Makers of plastic casement windows need an inline espagnolette handle with a push button. The same handle must suit windows hinged left or right. It goes on escape windows, so it must open without a key, with one hand. It must also stay shut if knocked or forced, and latch by itself when brought back into line.

The handle is white and lives indoors, with condensation and household cleaners. Its fixing screws must not show when it is shut, yet a fitter must reach them with a screwdriver. The window's gearbox ends the quarter turn.

The maker has die casting, moulding, pressing, machining, polishing, painting and assembly. It buys bar, wire, strip, extrusions, forgings, cold-formed parts, springs, fasteners, plating and heat treatment.

| Subject | Target or limit |
|---|---|
| Volume | 200,000 a year |
| Factory cost | at most €3.50 |
| Fixing | two M5 countersunk screws, 43 mm apart; sash holes 10 mm across, 3 mm deep |
| Gearbox | 7 mm square hub midway between the screws; drive reaches 30 to 35 mm behind the sash's face |
| Footprint on sash | at most 20 x 75 mm |
| Overall length | at most 175 mm |
| Projection from sash | at most 60 mm |
| Finger room behind grip | at least 35 mm |
| Mass | at most 230 g |
| Turn | 90 degrees each way |
| Working torque | 10 N m |
| Misuse | 200 N at mid-grip, turning against the latch or pulling outwards; still works afterwards |
| Button force | 5 to 20 N, also with 1 N m on the lever |
| Released lever | stays where left; turns and latches with at most 0.5 N m |
| Looseness along the pivot | at most 0.3 mm |
| Life | 50,000 openings |
| Corrosion | 96 hours of salt spray (EN 1670, grade 3) |

**Design reasoning**

### What the hand does to the handle

The length limit, less the plate's upper half, leaves up to about 140 mm of lever below the pivot. I use 127 mm, so mid-grip is about 80 mm down. There 200 N gives 200 x 0.08 = 16 N m, against 10 N m in normal work. This load comes in three forms:

- **Turned against the latch:** the latch carries 16 N m.
- **Turned against a jammed gearbox:** the spindle carries it.
- **Pulled outwards:** the pivot carries it as a tilting moment. With the lever level, the plate pries about its long edge, 8.5 mm from the screws, which see 200 x 88.5 / 8.5 = 2,080 N, or 1,040 N each.

### A latch inside a narrow head

The lever is 16.6 mm wide and the plate 17 mm. The latch must release under a thumb that pushes towards the sash, while the part that holds the lever has to move away from it.

| Choice | Taken | Alternative | Why it loses |
|---|---|---|---|
| Latch | rocking catch inside the head | plunger on the button, passing an upstand on the plate | turning both ways, the upstand needs a window in each side of the head |
| Keep | the lower screw's own well, 24 mm from the pivot | a pocket between pivot and screw, about 12 mm out | 16 N m gives 1,330 N there, against 670 N |
| Drive | steel spindle cast into the lever | square cast in one with the lever | 16 N m gives about 230 MPa of shear; zinc yields near 150 |
| Castings | zinc | aluminium | lighter, but slower to cast and harder on dies; the cost aim decides |
| Holding the lever on | washer staked on the spigot | circlip | its lugs need more width than the 17 mm plate has |

Sharing the screw's well saves a second pocket in the 64 mm plate. Shut, the lever hides the lower screw; turned, it uncovers it. A soft cap hides the upper one, and the fitter prises it out.

### Catch, button and one spring

The catch rocks on trunnions 17 mm below the pivot. The button's stem pushes its tail 3 mm on an 8 mm arm, which rocks it asin(3/8) = 22 degrees. Its nose sits 2.2 mm deep in the well and rises 0.7 mm clear of the seat.

Forced, the nose carries 16,000 / 24 = 670 N on about 8 mm² of flank, or 84 MPa. The flanks match the well's draft, which at 1.5 degrees is too steep for torque to cam the nose out.

One spring returns both button and catch. With 0.45 mm wire, 4.5 mm mean diameter and 13 coils its rate is about 0.30 N/mm, giving 2.5 N at rest and 4.0 N pressed. The thumb feels the spring plus the catch's reaction: 4.0 x (1 + 5.8/8) = 6.9 N. There is no key, and the hand on the grip also works the button.

The seat's long edges are bevelled, 2 mm down over 3.1 mm. The nose has 25 degree bevels, so it rides up from either side and drops in.

### A pivot that neither flops nor rattles

An 11.9 mm spigot turns in a 12 mm bore, 8.5 mm long. Three painted faces lie in the stack, and their coat varies. A rigid stack would jam in one handle and rattle in the next, so a wave washer takes up the difference. The rivet washer is staked hard against a shoulder, so lengths set the preload and the staking force does not.

The wave washer is bowed 0.7 mm free and 0.25 mm fitted, and presses with an estimated 33 N. Friction on it and on the bearing washer is about 0.12 x 33 x 6.8 + 0.2 x 33 x 7.2 = 74 N mm. The lever's weight moment is estimated at 45 N mm.

Under an outward pull the spigot tilts by 0.1 / 8.5 rad. That moves the rivet washer's far edge 0.18 mm, less than the nominal 0.25 mm of bow. There the bore takes the moment before the wave washer is flat; the tightest handles have less bow, and are a weak spot below.

### Grip and spindle

The grip's back lies about 47 mm from the sash and its front 54 mm. A flute cored from behind saves about 11 g and evens the section. Near the head, a 200 N pull gives about 200 x 35 x 4.75 / 360 = 92 MPa.

The spindle is 6.95 mm square. At 10 N m its shear is 10,000 / (0.208 x 6.95³) = 143 MPa; at 16 N m it is 229 MPa. 23MnB4 tempered as for 8.8 screws yields near 370 MPa in shear, so it carries both. Its 9 mm round head anchors it in the zinc.

### Materials and processes at 200,000 a year

| Piece | Material and process | What it asks of the shape |
|---|---|---|
| Lever | zinc, die cast round the spindle, polished, powder coated | head cored from front and back; drafted cores; masked fits |
| Backplate | zinc die casting, bore reamed, powder coated | opens along the spindle without slides; hollow back |
| Catch | zinc die casting, nickel plated | drafted both ways from its middle plane |
| Button | acetal moulding | even walls; a slide for each leg's eye |
| Screw cap | TPE moulding | hollow behind |
| Bearing washer | acetal moulding | plain ring, 0.8 mm thick; a second one of 0.9 mm for loose handles |
| Spindle | boron steel 23MnB4, cold formed from round wire, tempered, zinc plated | square smaller in section than its head |
| Catch cover, rivet washer | C45 strip, stamped, tempered, zinc plated | webs at least 1.2 thicknesses wide |
| Wave washer | hard 301 stainless strip, stamped and pressed | one bow; two ears |
| Return spring | stainless spring wire, coiled | clear of solid when pressed |

The coiled spring, the cold-formed spindle and the M5 screws are bought, as are plating and heat treatment; the screws go loose in the bag. A stock round wave washer would be free to turn and rub on the zinc. Ours has ears that stand in channels in the plate.

### Paint before staking

Powder cures near 200 °C, so coating comes before any plastic or spring.

1. Lay the painted lever, spindle cast in, face down.
2. Drop in the greased catch, lay the cover over it and stake two pips.
3. Gauge lever and backplate at the pivot. Add the bearing washer, 0.9 mm thick where they would leave over 0.3 mm and 0.8 mm elsewhere, then backplate and wave washer.
4. Press the rivet washer onto its shoulder and stake four lugs over it. Separate lugs spread where a full zinc ring would crack.
5. From the front, put in the spring and snap in the button.
6. Push in the cap.

### Check against the brief

| Target | Verdict |
|---|---|
| Volume | met: every process suits it |
| Cost | not costed; pieces and assembly must be priced before release. Zinc castings, staking and the shared spring serve it |
| Fixing | met: 43 mm, 5.5 mm holes, 9.5 mm bosses 2 mm high |
| Gearbox | met: 6.95 mm square, centred, reaches 32 mm |
| Footprint | met: 17 x 64 mm |
| Length | met: 159 mm |
| Projection | met: 54 mm |
| Finger room | met: about 41 mm at the grip's upper end, 47 mm lower down |
| Mass | estimated at 202 g; to be weighed |
| Turn | met: no stop within 90 degrees either way |
| Working torque | met: 143 MPa in the spindle, against 370; its flats press on the zinc with about 10,000 x 3 / (6.95² x 22) = 28 MPa, and it yields above 200 |
| Misuse | to be tested; the grip's 92 MPa, the nose's 84 and the spindle's 229 are below yield. The well's side wall, about 3.5 mm thick, has yet to be worked out for the nose's 670 N; see also below |
| Button force | 6.9 N unloaded; an estimated 13.4 to 19.4 N with 1 N m on the lever, to be tested |
| Released lever | to be tested; friction exceeds the weight moment, and latching needs an estimated 0.1 to 0.3 N m |
| Looseness | met with washers of nominal thickness: 0.25 mm nominal, against the spring, and at most 0.3 mm. Real ones vary, so they must be gauged together with the castings. With the 0.8 mm bearing washer the loosest handles would have about 0.35 mm. Where the painted castings gauge over 0.3 mm, a 0.9 mm one goes in, giving 0.35 - 0.1 = 0.25 mm at the cost of gauging and a second washer. It leaves at least 0.3 - 0.1 = 0.2 mm, still more than the 0.18 mm that an outward pull takes up |
| Life, corrosion, cleaners | to be tested |

Three weak spots remain. I accept only the last; the first must pass its tests before release, and the second needs a change. A leaning hand presses the nose's flanks against well and slot, and their friction stiffens the button. With 0.5 mm spring wire the thumb would need 10.5 N unloaded and up to 23 N against that hand, too much for an escape window. The 0.45 mm wire takes 10.5 x (1 - 0.9⁴) = 3.6 N off the thumb, so 23 N becomes 19.4 N. That is only 0.6 N inside the limit. Tests must confirm it, and that the nose still drops home. In the tightest handles a 200 N pull may settle the lower lug by up to 0.1 mm before the bore takes over. Those that gauge under 0.2 mm need a 0.7 mm bearing washer, which isn't in the model yet. The clearance that keeps the painted latch from wedging also lets the shut lever move about a degree each way.

design.py (build123d, millimetres) builds the pieces and their assembly, and ends with product, the parts list, where each made piece names the folder of its shop programs. Its other words: bodies: what moves as one, the first standing still; joins: how the copies of a body hold; joints: a tree, each at 0 in the pose drawn; after: joints that move first; holds_by: the pair that keeps a setting, or hand, or load; flexible: thin and springy; stops: copies that meet at the end of a range; followers: pushed along until they touch; springs: their two ends; order: each copy with the way it comes from, and how far; show: about six seconds of the product at work; stands: false if it is held, hung or bolted down; mounted: what a wall, door or bench holds; set: formed after fitting; part_of: the larger machine; yearly: how many are made in a year; spec: the ratings, loads, sizes and flows of such a product; turn: leaves its place by turning.

FILE: design.py
"""Inline espagnolette window handle with a push-button latch.

The pieces are built with X across the handle, Y up along it and Z out from the sash.
"""
from functools import cache
from math import asin, cos, degrees, pi, radians, sin, sqrt, tan

from build123d import *


DRAFT, CORE_DRAFT, PLASTIC_DRAFT = 1, 1.5, 0.5
EDGE_R = 0.3

# Backplate
PLATE_L, PLATE_W, SEAT = 64, 17, 12
CROWN_Z, CROWN_R, CROWN_EDGE = 10.6, 92, 1.2  # the face above the seat
BOSS_D, BOSS_SLOPE, BOSS_BLEND = 16.3, 16, 1  # round the pivot
RAMP_X, RAMP_DROP = 5.4, 2  # the seat's bevels lift the catch as the lever closes
SCREW_PITCH, SCREW_HOLE, SCREW_HEAD, SCREW_Z = 43, 5.5, 9.5, 3.4  # espagnolette standard, M5 ISO 7046 screws
KEEP_W, KEEP_TOP, KEEP_BOTTOM = 9.6, -16.6, -27.2  # the lower screw's well, at its floor, is also the catch's keep
CAP_Z, CAP_RING, CAP_RING_H = 4, 0.3, 1  # the cap seats above the screw's head, and grips by a ring
LUG_D, LUG_H = 9.5, 2  # for 10 mm holes in the sash
BORE = 12
HOLLOW_D, HOLLOW_Z = 15.4, 3.5  # for the washers
PIT_W, PIT_L, PIT_Y, PIT_Z = 14, 7.2, 11.5, (7.3, 9)  # deeper coring above and below the bore

# Shield outlines: top, widest line, bottom, width, width of the foot, radius of its corners
CAP = (28.1, 22, 16.5, 10.2, 8.2, 0.8)
BUTTON_FRONT = (-8.2, -17.5, -25.9, 13, 9.8, 2.3)
BUTTON_MIDDLE = (-6.1, -17, -26, 13.2, 10, 2.3)
BUTTON_REAR = (-5.5, -17, -26.1, 13.4, 10.2, 2.3)

# Lever sections from head to tip: front y, z; back y, z; width; depth and fullness of the front; depth of the back.
# The head is cut off flat at BACK.
GAP = 0.8
BACK = SEAT + GAP
LEVER = [
    (8.1, 6, -32, 7.5, 16.6, 8.3, 2, 8.3),
    (8.5, BACK, -31.8, BACK, 16.6, 8.3, 2, 8.3),
    (8.3, 19.5, -31.6, 18, 16.6, 8.1, 2, 8.3),
    (6.6, 26.3, -31.3, 23, 16.6, 7.6, 2, 8.2),
    (3.1, 33, -31.1, 27.8, 16.6, 6.8, 2.1, 8),
    (-1.8, 38.9, -31.2, 32, 16.6, 5.8, 2.3, 7.6),
    (-8, 43.4, -31.7, 35.5, 16.6, 4.5, 2.6, 7),
    (-15.2, 46.4, -33, 38.5, 16.6, 3.5, 2.9, 6.2),
    (-22.4, 49.9, -35, 41, 16.6, 3, 3, 5.4),
    (-30, 52.6, -38.3, 43.2, 16.4, 3, 3, 4.5),
    (-39.5, 53.3, -43.8, 45, 16.2, 3, 3, 3.6),
    (-51.5, 53.7, -52.8, 46.2, 16.1, 3, 3, 3),
    (-65.5, 54, -65.5, 46.7, 15.8, 3, 3, 2.6),
    (-80.5, 54.1, -80.5, 46.9, 15.2, 3, 3, 2.5),
    (-95, 54, -95, 47, 14, 2.8, 3, 2.4),
    (-107.5, 53.7, -107.5, 47.2, 12.3, 2.6, 3, 2.2),
    (-116.7, 53.3, -116.7, 47.4, 10.6, 2.4, 3, 2),
    (-122.2, 53, -122.2, 47.6, 9.2, 2.2, 3, 2),
    (-125, 52.8, -125, 47.8, 8.2, 2, 3, 1.9),
    (-126.5, 52.4, -126.5, 48.3, 6.6, 1.7, 2.8, 1.6),
    (-127.2, 51.5, -127.2, 49.5, 3.2, 0.8, 2.4, 0.8),
]
SCOOP_R, SCOOP_Y, SCOOP_Z = 10, -23.3, 60.5  # thumb scoop under the button
FLUTE, FLUTE_Z = ((-32.8, 7, 2.4), (-117, 4.4, 1.8)), 50.2  # the grip is cored from behind: y, width and corner of each end

# Pivot. A pull on the grip cocks the spigot in its bore before the wave washer is flat, so the bore takes the moment.
SPIGOT_D, FLATS = 11.9, 10  # four flats at its end drive the rivet washer and leave it a shoulder
STAKE_W, STAKE_H = 5.2, 1  # a lug on each flat is staked over that washer
BEARING_D, BEARING_BORE = 16.2, 12.5  # the washer in the seam; handles that gauge loose get one 0.1 mm thicker
RING_D, RING_BORE, RING_FLATS, RING_T = 14.8, SPIGOT_D + 0.2, FLATS + 0.1, 1  # rivet washer
WAVE_T, WAVE_FREE, WAVE_FITTED = 0.8, 0.7, 0.25  # wave washer: its one bow, free and fitted between the painted castings
EAR_W, EAR_SPAN = 2.5, 22  # it stands on two ears, which keep it from turning
PAINT_ROOM = 0.2  # filled by the powder coat on the lever's back, the seat and the hollow's floor
SHOULDER_Z = HOLLOW_Z - PAINT_ROOM - WAVE_FITTED - WAVE_T
STAKE_Z = SHOULDER_Z - RING_T

# Spindle, for the 7 mm square of an espagnolette gearbox. The lever is cast round it.
SQUARE, CORNERS, PROJECTION, POINT = 6.95, 9, 30 + LUG_H, 1.2
HEAD_Z, HEAD_TOP, HEAD_BEVEL = 24, 29.5, 2.5  # the round head that anchors it

# Catch: a rocker with its tail under the button's stem and its nose over the lower screw
STROKE, ARM = 3, 8
ROCK = degrees(asin(STROKE / ARM))
CATCH_Y, CATCH_Z, CATCH_W, PLAY = -17, 16, 5.2, 0.2
TRUNNION_D, TRUNNION_L, TAIL_R, ARM_TOP, ARM_T = 3.4, 12.4, 1.2, 2.2, 3.7
NOSE_W, NOSE_IN, NOSE_OUT = 9.5, 4.3, 10.7  # the nose runs free in the painted keep and at the narrow end of its drafted slot
ENGAGE, CLEAR = 2.2, 0.7  # the nose's depth in the keep, and its height over the seat when pressed
LEAD_IN, LEAD_ANGLE = 0.6, 25  # its bevels begin above the foot of the seat's ramps

# Inside the lever's head
SLOT_W, SLOT_TOP, SLOT_BOTTOM = 10.1, -19.8, -28.1  # the nose's slot, whose walls take the torque when the handle is forced
CHAMBER_W, CHAMBER_TOP, FLOOR_Z, LEDGE_Z, WEB_T, BULKHEAD = 5.9, -7.3, 34, 27, 3, 1.5
WEB_Z = CATCH_Z + STROKE + TAIL_R  # the tail rests against this web, and the button stops on it
HOOK, HOOK_W, HOOK_H, HOOK_LAND = 0.8, 1.9, 3.5, 1  # the two hooks that keep the button in
COVER_W, COVER_T, COVER_TOP, COVER_BOTTOM, COVER_R = 14, 1.2, -8.4, -20, 1
COVER_Z = CATCH_Z - TRUNNION_D / 2 - COVER_T
PIP_X, PIP_Y, PIP_D, PIP_HOLE, PIP_HEAD, PIP_H = 4.3, -13, 2.2, 2.4, 3.6, 0.6

# Button and spring
FACE_Y, FACE_Z, FACE_TILT, FACE_R = -16.5, 52.2, 7, 70
RIM_Z, BUTTON_WALL, BUTTON_PLAY, RIB = 38, 1.6, 0.2, 1.2
STEM_Y, STEM_W, STEM_L, STOP_Y, STOP_W = -10.5, 2.3, 5.3, -12.4, 7  # the stem, guided in the web, and its shoulder
LEG_X, LEG_T, LEG_W, LEG_BAR = 4.7, 1.4, 4.8, 2
EYE_W, EYE_L = HOOK_W + 2 * PLAY, HOOK_H + STROKE  # each leg has an eye for its hook
SPRING_D, WIRE, COILS, SPRING_FREE = 4.95, 0.45, 13, 28  # thin wire keeps the button light when a hand leans on the lever
SPRING_ARM, SADDLE_R, CONE_D, CONE_H = 5.8, 3.3, 2.6, 2  # the catch's saddle rolls under the spring, which stays straight
SPRING_Y, SPRING_Z = CATCH_Y - SPRING_ARM, CATCH_Z + ARM_TOP
SPRING_FITTED = RIM_Z - SPRING_Z
GUIDE_W, GUIDE_L, GUIDE_H = 2, 3.4, 9  # the spring's post

DOWN = (Align.CENTER, Align.CENTER, Align.MAX)


def level(z):
    return Plane.XY.offset(z)


def shield(sizes, z, grow=0):
    """The outline of button and cap at height z: a round top, bowed sides and a blunt foot."""
    top, waist, bottom, width, foot, corner = sizes
    half, toe = width / 2 + grow, (foot / 2 + 0.7 * grow, bottom - grow + foot / 18)
    with BuildSketch(level(z)) as outline:
        with BuildLine():
            TangentArc((half, waist), toe, tangent=(0, -1))
            mirror(about=Plane.YZ)
            Spline((half, waist), (0, top + grow), (-half, waist), tangents=((0, 1), (0, -1)), tangent_scalars=(1.3, 1.3))
            ThreePointArc(toe, (0, bottom - grow), (-toe[0], toe[1]))
        make_face()
        fillet(outline.vertices().group_by(Axis.Y)[0], max(corner + grow, 0.4))
    return outline.sketch


def crown(drop=0):
    """All that lies under the backplate's crowned face."""
    return Pos(0, 0, CROWN_Z - CROWN_R) * Rot(0, 90, 0) * Solid.make_sphere(CROWN_R - drop)


def cover_outline(z, grow=0):
    with BuildSketch(Pos(0, (COVER_TOP + COVER_BOTTOM) / 2, z)) as outline:
        RectangleRounded(COVER_W + 2 * grow, COVER_TOP - COVER_BOTTOM + 2 * grow, COVER_R + grow)
    return outline.sketch


def flatted(d, flats, z=0):
    """A circle with four flats."""
    with BuildSketch(level(z)) as outline:
        Circle(d / 2)
        Rectangle(flats, flats, mode=Mode.INTERSECT)
    return outline.sketch


def eared(d, width, span, z=0):
    """A circle with two ears."""
    with BuildSketch(level(z)) as outline:
        Circle(d / 2)
        Rectangle(width, span)
        fillet(outline.vertices().filter_by(lambda v: abs(v.Y) > 1), 0.8)
    return outline.sketch


def pit(side, z):
    """The coring round an ear's channel, at height z."""
    lean = 2 * z * tan(radians(CORE_DRAFT))
    with BuildSketch(level(z)) as outline:
        with Locations((0, side * PIT_Y)):
            Rectangle(PIT_W - lean, PIT_L - lean)
        Rectangle(EAR_W + 2.4 + lean, EAR_SPAN + 2.8 + lean, mode=Mode.SUBTRACT)
        fillet(outline.vertices(), 1.2)
    return outline.sketch


def ring(outer, bore, height):
    with BuildPart() as part:
        with BuildSketch():
            Circle(outer / 2)
            Circle(bore / 2, mode=Mode.SUBTRACT)
        extrude(amount=height)
    return part.part


def make_backplate():
    with BuildPart() as blank:
        with BuildSketch():
            SlotOverall(PLATE_L, PLATE_W, rotation=90)
        extrude(amount=SEAT, taper=DRAFT)
    with BuildPart() as upper:
        add(blank.part & crown())
        split(bisect_by=Plane.XZ, keep=Keep.BOTTOM)
        fillet(upper.faces().filter_by(GeomType.SPHERE).edges().filter_by(lambda e: e.center().Y > 1), CROWN_EDGE)
    with BuildPart() as seat:
        add(blank.part)
        with BuildSketch(Plane.XZ):
            with BuildLine():
                Polyline((0, 0), (PLATE_W / 2, 0), (PLATE_W / 2, SEAT - RAMP_DROP), (RAMP_X, SEAT), (0, SEAT))
                mirror(about=Plane.YZ)
            make_face()
        extrude(amount=PLATE_L, dir=(0, -1, 0), mode=Mode.INTERSECT)
        top = seat.edges().filter_by(lambda e: e.center().Z > SEAT - RAMP_DROP and e.center().Y < -1)
        fillet(top.filter_by(lambda e: e.geom_type != GeomType.LINE or abs(e.center().X) > RAMP_X + 1), 0.5)
    with BuildPart() as plate:
        with Locations((0, 0, SEAT)):
            Cone(BOSS_D / 2 + SEAT / 2 * tan(radians(BOSS_SLOPE)), BOSS_D / 2, SEAT / 2, rotation=(0, 0, -90), align=DOWN)
        add(blank.part, mode=Mode.INTERSECT)
        add([upper.part, seat.part])
        boss = plate.faces().filter_by(GeomType.CONE).sort_by(Axis.Z)[-1]
        fillet(boss.edges().filter_by(lambda e: e.center().Y > 3.5 and e.center().Z < CROWN_Z), BOSS_BLEND)
        # locating lugs, the cap's recess and the screw holes
        with BuildSketch():
            with GridLocations(0, SCREW_PITCH, 1, 2):
                Circle(LUG_D / 2)
        extrude(amount=-LUG_H, taper=2 * DRAFT)
        fillet(plate.edges(Select.LAST).group_by(Axis.Z)[-1], EDGE_R)
        loft([shield(CAP, CAP_Z), shield(CAP, SEAT, 0.28)], mode=Mode.SUBTRACT)
        fillet(plate.edges(Select.NEW), EDGE_R)
        with BuildSketch(Pos(0, SCREW_PITCH / 2, SCREW_Z)):
            Circle(SCREW_HEAD / 2)
        extrude(amount=CAP_Z - SCREW_Z, taper=-2 * DRAFT, mode=Mode.SUBTRACT)
        with BuildSketch(Pos(0, (KEEP_TOP + KEEP_BOTTOM) / 2, SCREW_Z)) as keep:
            Rectangle(KEEP_W, KEEP_TOP - KEEP_BOTTOM)
            fillet(keep.vertices().group_by(Axis.Y)[-1], 3)
            fillet(keep.vertices().group_by(Axis.Y)[0], 0.4)
        extrude(amount=SEAT - SCREW_Z, taper=-CORE_DRAFT, mode=Mode.SUBTRACT)
        with Locations(level(SCREW_Z)), GridLocations(0, SCREW_PITCH, 1, 2):
            Cone(SCREW_HOLE / 2, SCREW_HEAD / 2, (SCREW_HEAD - SCREW_HOLE) / 2, align=DOWN, mode=Mode.SUBTRACT)
            Cone(SCREW_HOLE / 2, SCREW_HOLE / 2 + 0.2, SCREW_Z + LUG_H, align=DOWN, mode=Mode.SUBTRACT)
        # hollow back, with a channel for each ear of the wave washer, and the bore
        loft([eared(HOLLOW_D, EAR_W + 0.6, EAR_SPAN + 1), eared(HOLLOW_D - 0.2, EAR_W + 0.4, EAR_SPAN + 0.8, HOLLOW_Z)], mode=Mode.SUBTRACT)
        fillet(plate.edges(Select.LAST).group_by(Axis.Z)[-1], 0.2)
        for side, depth in zip((1, -1), PIT_Z):
            loft([pit(side, 0), pit(side, depth)], mode=Mode.SUBTRACT)
            fillet(plate.edges(Select.LAST).group_by(Axis.Z)[-1], 0.5)
        Cylinder(BORE / 2, 2 * SEAT, mode=Mode.SUBTRACT)
    return plate.part


def lever_section(y1, z1, y2, z2, width, front_depth, fullness, back_depth):
    """Flat sides between a crowned front and a rounded back."""
    front, back = Vector(0, y1, z1), Vector(0, y2, z2)
    way, step, ends = (back - front).normalized(), pi / 12, []
    turns = [(cos(k * step), sin(k * step)) for k in range(13)]
    for apex, half, depth, n in ((front, width / 2, way * front_depth, fullness), (back, -width / 2, way * -back_depth, 2.1)):
        points = [apex + depth + (Vector(half * c, 0, 0) - depth * s) / (abs(c) ** n + abs(s) ** n) ** (1 / n) for c, s in turns]
        ends.append(Edge.make_spline(points, [depth * -step, depth * step], parameters=list(range(13)), scale=False))
    return Wire([ends[0], Edge.make_line(ends[0] @ 1, ends[1] @ 0), ends[1], Edge.make_line(ends[1] @ 1, ends[0] @ 0)])


def smoothed(rows):
    """The rows, with one more on the curve between each two."""
    before, after = ([3 * a - 3 * b + c for a, b, c in zip(*end)] for end in (rows[:3], rows[:-4:-1]))
    padded, out = [before, *rows, after], [rows[0]]
    for k, row in enumerate(rows[1:]):
        out += [[(9 * (b + c) - a - d) / 16 for a, b, c, d in zip(*padded[k:k + 4])], row]
    return out


def flute():
    """The hollow in the back of the grip."""
    (y1, w1, r1), (y2, w2, r2) = FLUTE
    with BuildPart() as core:
        with BuildSketch(level(FLUTE_Z)) as plan:
            Polygon((w1 / 2, y1), (-w1 / 2, y1), (-w2 / 2, y2), (w2 / 2, y2), align=None)
            fillet(plan.vertices().group_by(Axis.Y)[-1], r1)
            fillet(plan.vertices().group_by(Axis.Y)[0], r2)
        extrude(amount=-18, taper=-2 * DRAFT)
        fillet(core.edges().group_by(Axis.Z)[-1], 1.5)
    return core.part


def front_core():
    """Under the button's pocket: a well over the web, and a bay for spring and legs."""
    with BuildPart() as core:
        for top, bottom, width, z, grow in ((0, SLOT_TOP + BULKHEAD, PLATE_W, WEB_Z + WEB_T, -0.2),
                                            (SLOT_TOP - 0.25, SLOT_BOTTOM, 2 * LEG_X + PLAY, LEDGE_Z, 0.1)):
            with BuildPart() as room:
                with BuildSketch(Pos(0, (top + bottom) / 2, z)):
                    RectangleRounded(width, top - bottom, EDGE_R)
                extrude(amount=FLOOR_Z - z, taper=-CORE_DRAFT)
                lean = (FLOOR_Z - z) * tan(radians(CORE_DRAFT))
                loft([shield(BUTTON_REAR, z, grow - lean), shield(BUTTON_REAR, FLOOR_Z, grow)], mode=Mode.INTERSECT)
        fillet(core.edges().group_by(Axis.Z)[0], EDGE_R)
        # the stem's guide
        with BuildSketch(Pos(0, STEM_Y, WEB_Z)):
            RectangleRounded(STEM_W, STEM_L, EDGE_R)
        extrude(amount=WEB_T, taper=-CORE_DRAFT)
        # the hooks, with a long lead-in
        with BuildSketch(Plane.XZ.offset(-SPRING_Y)):
            with Locations((LEG_X - 0.1, LEDGE_Z)):
                Polygon((-HOOK, 0), (0.5, 0), (0.5, HOOK_H), (-HOOK, HOOK_LAND), align=None)
            mirror(about=Plane.YZ)
        extrude(amount=HOOK_W / 2, both=True, mode=Mode.SUBTRACT)
    return core.part


def back_core():
    """The room for the catch's tail and nose, the seats for its trunnions, and the recess for the cover that closes them."""
    with BuildPart() as core:
        with BuildSketch(Pos(0, (CHAMBER_TOP + SPRING_Y) / 2, BACK)):
            RectangleRounded(CHAMBER_W, CHAMBER_TOP - SPRING_Y, 0.6)
        extrude(amount=WEB_Z - BACK, taper=DRAFT)
        fillet(core.edges().group_by(Axis.Z)[-1], EDGE_R)
        with BuildSketch(Pos(0, (SLOT_TOP + SLOT_BOTTOM) / 2, BACK)):
            RectangleRounded(SLOT_W, SLOT_TOP - SLOT_BOTTOM, 0.6)
        extrude(amount=LEDGE_Z - BACK, taper=DRAFT)
        with BuildSketch(Plane.YZ):
            with Locations((CATCH_Y, BACK)):
                SlotCenterToCenter(2 * (CATCH_Z - BACK), TRUNNION_D + PLAY / 2, rotation=90)
        extrude(amount=TRUNNION_L / 2 + 2 * PLAY, both=True)
        split(bisect_by=level(BACK))
        extrude(cover_outline(BACK, 0.15), COVER_Z + COVER_T - BACK, dir=(0, 0, 1))
    return core.part


@cache
def lever_body():
    """The lever, without the room for its spindle and the ends that are staked over."""
    with BuildPart() as lever:
        add(Solid.make_loft([lever_section(*row) for row in smoothed(smoothed(LEVER))]))
        split(bisect_by=level(BACK))
        fillet(lever.faces().sort_by(Axis.Z)[0].edges(), EDGE_R)
        add(flute(), mode=Mode.SUBTRACT)
        fillet(lever.edges(Select.NEW), 0.8)
        with Locations((0, SCOOP_Y, SCOOP_Z)):
            Cylinder(SCOOP_R, 2 * PLATE_W, rotation=(0, 90, 0), mode=Mode.SUBTRACT)
        fillet(lever.edges(Select.NEW), 1.5)
        # the button's pocket, the rooms behind it and the pips that hold the cover
        loft([shield(BUTTON_REAR, FLOOR_Z, BUTTON_PLAY), shield(BUTTON_REAR, FLOOR_Z + 21, BUTTON_PLAY + 0.45)], mode=Mode.SUBTRACT)
        fillet(lever.edges(Select.NEW), EDGE_R)
        add([front_core(), back_core()], mode=Mode.SUBTRACT)
        extrude(pips(PIP_D), COVER_T)
        # the spigot, and its neck for the rivet washer
        with Locations((0, 0, BACK)):
            Cylinder(SPIGOT_D / 2, BACK - SHOULDER_Z, align=DOWN)
        fillet(lever.edges(Select.LAST).sort_by(Axis.Z)[-1], EDGE_R)
        extrude(flatted(SPIGOT_D, FLATS, SHOULDER_Z), -RING_T)
    return lever.part


def pips(d):
    with BuildSketch(Pos(0, PIP_Y, COVER_Z)) as plan:
        with GridLocations(2 * PIP_X, 0, 2, 1):
            Circle(d / 2)
    return plan.sketch


def stakes(across):
    """The four lugs on the spigot's end, which stand on the spindle's flats."""
    with BuildSketch(level(STAKE_Z)) as plan:
        Rectangle(across, STAKE_W)
        Rectangle(STAKE_W, across)
        Circle(SPIGOT_D / 2, mode=Mode.INTERSECT)
        Rectangle(SQUARE, SQUARE, mode=Mode.SUBTRACT)
    return plan.sketch


def staked_ends():
    """The lugs as spread over the rivet washer, and the pips' heads."""
    return extrude(stakes(RING_D), -STAKE_H), extrude(pips(PIP_HEAD), -PIP_H, taper=30)


def make_lever():
    return lever_body() + staked_ends() - make_spindle()


def button_body(wall=0):
    with BuildPart() as body:
        loft([shield(BUTTON_REAR, RIM_Z, -wall), shield(BUTTON_MIDDLE, RIM_Z + 7, -wall), shield(BUTTON_FRONT, FACE_Z + 2, -wall)])
        with Locations(Location((0, FACE_Y, FACE_Z), (-FACE_TILT, 0, 0)) * Pos(0, 0, -FACE_R)):
            Sphere(FACE_R - 1.2 * wall, rotation=(90, 90, 0), mode=Mode.INTERSECT)
        fillet(body.faces().filter_by(GeomType.SPHERE).edges(), 0.4 if wall else 1)
    return body.part

def make_button():
    # Each rib is x, y, size in x and size in y; what stands out behind the rim also has the z of its end.
    ribs = [(0, STOP_Y, PLATE_W, RIB), (0, FACE_Y, RIB, 2 * PLATE_W), (0, STEM_Y + STEM_L / 2, STEM_W, 2 * STEM_L),
            (0, SPRING_Y - GUIDE_L / 2, GUIDE_W, 2 * GUIDE_L)]
    ribs += [(side * (LEG_X + LEG_T), SPRING_Y - LEG_W / 2, 4 * LEG_T, 2 * LEG_W) for side in (-1, 1)]
    legs = [(side * (LEG_X - LEG_T / 2), SPRING_Y, LEG_T, LEG_W, LEDGE_Z - LEG_BAR) for side in (-1, 1)]
    stem = [(0, STEM_Y, STEM_W, STEM_L, WEB_Z), (0, STOP_Y, STOP_W, RIB, WEB_Z + WEB_T + STROKE)]
    with BuildPart() as hollow:
        add(button_body(BUTTON_WALL))
        for x, y, dx, dy in ribs:
            with BuildSketch(Pos(x, y, RIM_Z)):
                Rectangle(dx, dy)
            extrude(amount=FACE_Z + 2 - RIM_Z, taper=-PLASTIC_DRAFT, mode=Mode.SUBTRACT)
    with BuildPart() as button:
        add(button_body() - hollow.part)
        for x, y, dx, dy, end in legs + stem:
            with BuildSketch(Pos(x, y, RIM_Z)):
                RectangleRounded(dx, dy, EDGE_R)
            extrude(amount=end - RIM_Z, taper=PLASTIC_DRAFT)
        # The hooks bear in the plane of the legs, so a blow does not prise them off.
        with Locations((0, SPRING_Y, LEDGE_Z + EYE_L / 2)):
            Box(PLATE_W, EYE_W, EYE_L, mode=Mode.SUBTRACT)
        with BuildSketch(Pos(0, SPRING_Y, RIM_Z)):
            RectangleRounded(GUIDE_W, GUIDE_L, 0.8)
        extrude(amount=-GUIDE_H, taper=2 * PLASTIC_DRAFT)
        fillet(button.edges(Select.LAST).group_by(Axis.Z)[0], 0.6)
    return button.part

def make_catch():
    """About the axis of its trunnions. The nose's heel is cut away, to lie level with the seat when it is lifted."""
    rock, lead = radians(ROCK), radians(LEAD_ANGLE)
    tail = Vector(ARM * cos(rock), STROKE)
    seat, crest = SEAT - CATCH_Z, -SPRING_ARM - SADDLE_R * tan(rock / 2)
    tip, lifted = seat - ENGAGE, seat + CLEAR
    with BuildPart() as nose:
        with BuildSketch(Plane.YZ) as side:
            Polygon((-NOSE_IN, ARM_TOP), (crest, ARM_TOP), (crest - ARM, ARM_TOP - ARM * tan(rock)), (crest - ARM, tip),
                    ((tip * cos(rock) - lifted) / sin(rock), tip), (-NOSE_IN, lifted / cos(rock) - NOSE_IN * tan(rock)), align=None)
            fillet(side.vertices().sort_by_distance((crest, ARM_TOP))[0], SADDLE_R)
            Circle(NOSE_OUT, mode=Mode.INTERSECT)
        extrude(amount=NOSE_W / 2, taper=DRAFT)
        # the flank leans like the keep's wall; sole and heel are bevelled for the ramps
        split(bisect_by=Plane((NOSE_W / 2, 0, seat), z_dir=(-1, 0, tan(radians(CORE_DRAFT)))))
        for turn, z in ((0, tip + LEAD_IN), (ROCK, lifted + LEAD_IN / 2)):
            split(bisect_by=Plane(Rot(turn, 0, 0) * Pos(NOSE_W / 2, 0, z) * Rot(0, -LEAD_ANGLE, 0)))
    with BuildPart() as catch:
        with BuildSketch(Plane.YZ) as side:
            Polygon((-SPRING_ARM, ARM_TOP - ARM_T), (0, ARM_TOP - ARM_T), (ARM / 2, STROKE / 2), (0, ARM_TOP), (-SPRING_ARM, ARM_TOP), align=None)
            SlotCenterPoint(tail / 2, tail, 2 * TAIL_R)
        extrude(amount=CATCH_W / 2, taper=DRAFT)
        add(nose.part)
        with BuildSketch(Plane.YZ):
            Circle(TRUNNION_D / 2)
        extrude(amount=TRUNNION_L / 2, taper=DRAFT / 2)
        mirror(about=Plane.YZ)
        # the cone that centres the spring
        with BuildSketch(Pos(0, -SPRING_ARM, ARM_TOP - SADDLE_R) * Rot(ROCK / 2, 0, 0) * Pos(0, 0, SADDLE_R - 0.4)):
            Circle(CONE_D / 2)
        extrude(amount=CONE_H, taper=15)
    return catch.part


def make_cover():
    with BuildPart() as cover:
        with BuildSketch():
            add(cover_outline(0))
            add(Pos(0, 0, -COVER_Z) * pips(PIP_HOLE), mode=Mode.SUBTRACT)
        extrude(amount=COVER_T)
    return cover.part


def cap_body(wall=0):
    with BuildPart() as body:
        loft([shield(CAP, CAP_Z, 0.1 - wall), shield(CAP, SEAT, -0.05 - wall)])
        add(crown(wall - 0.2), mode=Mode.INTERSECT)
        fillet(body.faces().filter_by(GeomType.SPHERE).edges(), EDGE_R)
    return body.part


def make_cap():
    """The soft ring round its skirt is squeezed into the recess."""
    with BuildPart() as cap:
        add(cap_body())
        loft([shield(CAP, CAP_Z, CAP_RING), shield(CAP, CAP_Z + CAP_RING_H, CAP_RING - 0.05)])
        add(cap_body(RIB), mode=Mode.SUBTRACT)
    return cap.part


def spindle_profile(end):
    r = CORNERS / 2
    return [(0, end), (r - POINT, end), (r, end + POINT), (r, HEAD_TOP - HEAD_BEVEL), (r - HEAD_BEVEL, HEAD_TOP), (0, HEAD_TOP)]


def make_spindle():
    # The square is extruded from round wire, as 7 mm square bar is not stocked, so its corners are blunt
    with BuildPart() as spindle:
        with BuildSketch(Plane.XZ):
            Polygon(*spindle_profile(-PROJECTION), align=None)
        revolve(axis=Axis.Z)
        # The die's lead-in under the head is left out
        with BuildSketch(level(HEAD_Z)):
            Circle(CORNERS)
            Rectangle(SQUARE, SQUARE, mode=Mode.SUBTRACT)
        extrude(amount=-HEAD_Z - PROJECTION, mode=Mode.SUBTRACT)
    return spindle.part


def make_bearing_washer():
    return ring(BEARING_D, BEARING_BORE, GAP)


def make_rivet_washer():
    with BuildPart() as washer:
        with BuildSketch():
            Circle(RING_D / 2)
            add(flatted(RING_BORE, RING_FLATS), mode=Mode.SUBTRACT)
        extrude(amount=RING_T)
    return washer.part


def wave_face():
    """The wave washer's hollow side, carried on past its outline; the tips of the ears lie at z = 0."""
    r = EAR_SPAN**2 / (8 * WAVE_FREE) + WAVE_FREE / 2
    bow = RadiusArc(*((y, r - WAVE_FREE - sqrt(r**2 - y**2)) for y in (-PLATE_W, PLATE_W)), -r)
    return Face.extrude(Plane.YZ.offset(-PLATE_W) * bow, (2 * PLATE_W, 0, 0))


def make_wave_washer():
    """At its free height: fitted, the rivet washer presses its crown in."""
    with BuildPart() as washer:
        with BuildSketch():
            add(eared(RING_D, EAR_W, EAR_SPAN))
            Circle(RING_BORE / 2, mode=Mode.SUBTRACT)
        extrude(amount=2 * WAVE_T + WAVE_FREE, both=True)
        add(Solid.extrude(wave_face(), (0, 0, -WAVE_T)), mode=Mode.INTERSECT)
    return washer.part


def make_spring():
    return ring(SPRING_D, SPRING_D - 2 * WIRE, SPRING_FITTED)


POSE = Location((0, 0, -LEVER[-1][0]), (90, 0, 0))
FRONT, REAR = [0, -1, 0], [0, 1, 0]


def at(y, z):
    return list((POSE * Pos(0, y, z)).position)


if __name__ == "__main__":
    assembly = Compound(children=[
        POSE * make_backplate(),  # Backplate-1
        POSE * make_cap(),  # Screw cap-1
        POSE * make_lever(),  # Lever-1
        POSE * make_spindle(),  # Spindle-1
        POSE * make_button(),  # Button-1
        POSE * Pos(0, CATCH_Y, CATCH_Z) * make_catch(),  # Catch-1
        POSE * Pos(0, 0, COVER_Z) * make_cover(),  # Catch cover-1
        POSE * Pos(0, SPRING_Y, SPRING_Z) * make_spring(),  # Return spring-1
        POSE * Pos(0, 0, SEAT) * make_bearing_washer(),  # Bearing washer-1
        POSE * Pos(0, 0, HOLLOW_Z) * make_wave_washer(),  # Wave washer-1
        POSE * Pos(0, 0, STAKE_Z) * make_rivet_washer(),  # Rivet washer-1
    ])

product = {
    "name": "Espagnolette window handle with push button",
    "yearly": 200000,
    "pieces": {
        # The zinc is alloy ZP5, and the paint is a polyester powder coat
        "Backplate": {"folder": "backplate", "material": "zinc", "finish": "white paint"},
        "Lever": {"folder": "lever", "material": "zinc", "finish": "white paint", "set": True},
        "Screw cap": {"folder": "screw_cap", "material": "TPE", "finish": "#e4e4de plastic"},
        "Button": {"folder": "button", "material": "acetal (POM)", "finish": "#e4e4de plastic"},
        "Spindle": {"folder": "spindle", "material": "bolt steel 23MnB4", "finish": "zinc steel"},
        "Catch": {"folder": "catch", "material": "zinc", "finish": "nickel"},
        "Catch cover": {"folder": "catch_cover", "material": "steel C45", "finish": "zinc steel"},
        "Return spring": {"folder": "return_spring", "material": "stainless steel 304", "finish": "stainless steel"},
        "Bearing washer": {"folder": "bearing_washer", "material": "acetal (POM)", "finish": "black plastic"},
        "Rivet washer": {"folder": "rivet_washer", "material": "steel C45", "finish": "zinc steel"},
        "Wave washer": {"folder": "wave_washer", "material": "stainless spring steel 301", "finish": "stainless steel", "flexible": True},
    },
    "bodies": {
        "frame": ["Backplate-1", "Screw cap-1", "Wave washer-1"],
        # The bearing washer floats, and may slip on the lever as well as on the backplate
        "lever": ["Lever-1", "Spindle-1", "Catch cover-1", "Return spring-1", "Bearing washer-1", "Rivet washer-1"],
        "button": ["Button-1"],
        "catch": ["Catch-1"],
    },
    "joins": [
        ["Screw cap-1", "Backplate-1", "press"],
        ["Lever-1", "Spindle-1", "overmould"],
        ["Button-1", "Lever-1", "snap"],  # the hooks only keep it in, and it still slides
        ["Lever-1", "Rivet washer-1", "stake"],
        ["Lever-1", "Catch cover-1", "stake"],
    ],
    "joints": [
        # The lever has no stop of its own: the window's gearbox ends its quarter turn.
        # The bearing washer, squeezed with the same force, adds to the friction that holds it
        {"name": "turn", "type": "hinge", "on": "frame", "moves": "lever", "at": at(0, SEAT), "axis": FRONT,
         "after": {"press": STROKE}, "holds_by": ["Wave washer-1", "Rivet washer-1"]},
        {"name": "press", "type": "slide", "on": "lever", "moves": "button", "at": at(FACE_Y, RIM_Z), "axis": REAR, "range": [0, STROKE]},
        {"name": "rock", "type": "hinge", "on": "lever", "moves": "catch", "at": at(CATCH_Y, CATCH_Z), "axis": [-1, 0, 0], "range": [0, ROCK]},
    ],
    "stops": [{"joint": "press", "at": end, "between": ["Button-1", "Lever-1"]} for end in (0, STROKE)]
             + [{"joint": "rock", "at": 0, "between": ["Catch-1", "Lever-1"]}],
    "followers": [{"joint": "rock", "between": ["Catch-1", "Button-1", "Backplate-1"], "toward": -1}],
    "springs": [{"copy": "Return spring-1", "from": ["catch", at(SPRING_Y, SPRING_Z)], "to": ["button", at(SPRING_Y, RIM_Z)]}],
    # Pips and lugs are staked once cover and rivet washer are on. Bore, steel washers, catch and ramps are greased
    "order": [
        {"put": ["Spindle-1"]},
        {"put": ["Lever-1"], "from": FRONT, "travel": 35},  # cast round it
        {"put": ["Catch-1"], "from": REAR, "travel": 25},
        {"put": ["Catch cover-1"], "from": REAR, "travel": 20},
        {"put": ["Bearing washer-1"], "from": REAR, "travel": 50},
        {"put": ["Backplate-1"], "from": REAR, "travel": 50},
        {"put": ["Wave washer-1"], "from": REAR, "travel": 40},
        {"put": ["Rivet washer-1"], "from": REAR, "travel": 40},
        {"put": ["Return spring-1"], "from": FRONT, "travel": 45},
        {"put": ["Button-1"], "from": FRONT, "travel": 40},
        {"put": ["Screw cap-1"], "from": FRONT, "travel": 15},
    ],
    "show": [step for angle in (90, -90) for step in (
        {"move": {"press": STROKE}, "seconds": 0.5},
        {"move": {"turn": angle}, "seconds": 1.1},
        {"move": {"press": 0}, "seconds": 0.4},
        {"move": {"turn": 0}, "seconds": 1.1},
    )],
    "spec": {
        "size": [PLATE_W, 54 + PROJECTION, 159],
        "mates": [["Backplate-1", f"holes {SCREW_PITCH}"]],
        "work": [{"drive": "press", "by": "finger", "out": "rock", "travel": ROCK}],
        # A hand's full force in the middle of the grip, turning and pulling; the working torque is 10 N m at most.
        "loads": [{"joint": "turn", "newton_metres": 16}, {"on": "Lever-1", "newtons": 200, "way": FRONT, "at": at(-80, FLUTE_Z)}],
    },
    "stands": False,
    "mounted": ["Backplate-1"],  # by two M5 screws into the gearbox, which come loose in the bag and are left out
    "part_of": "casement window",
}
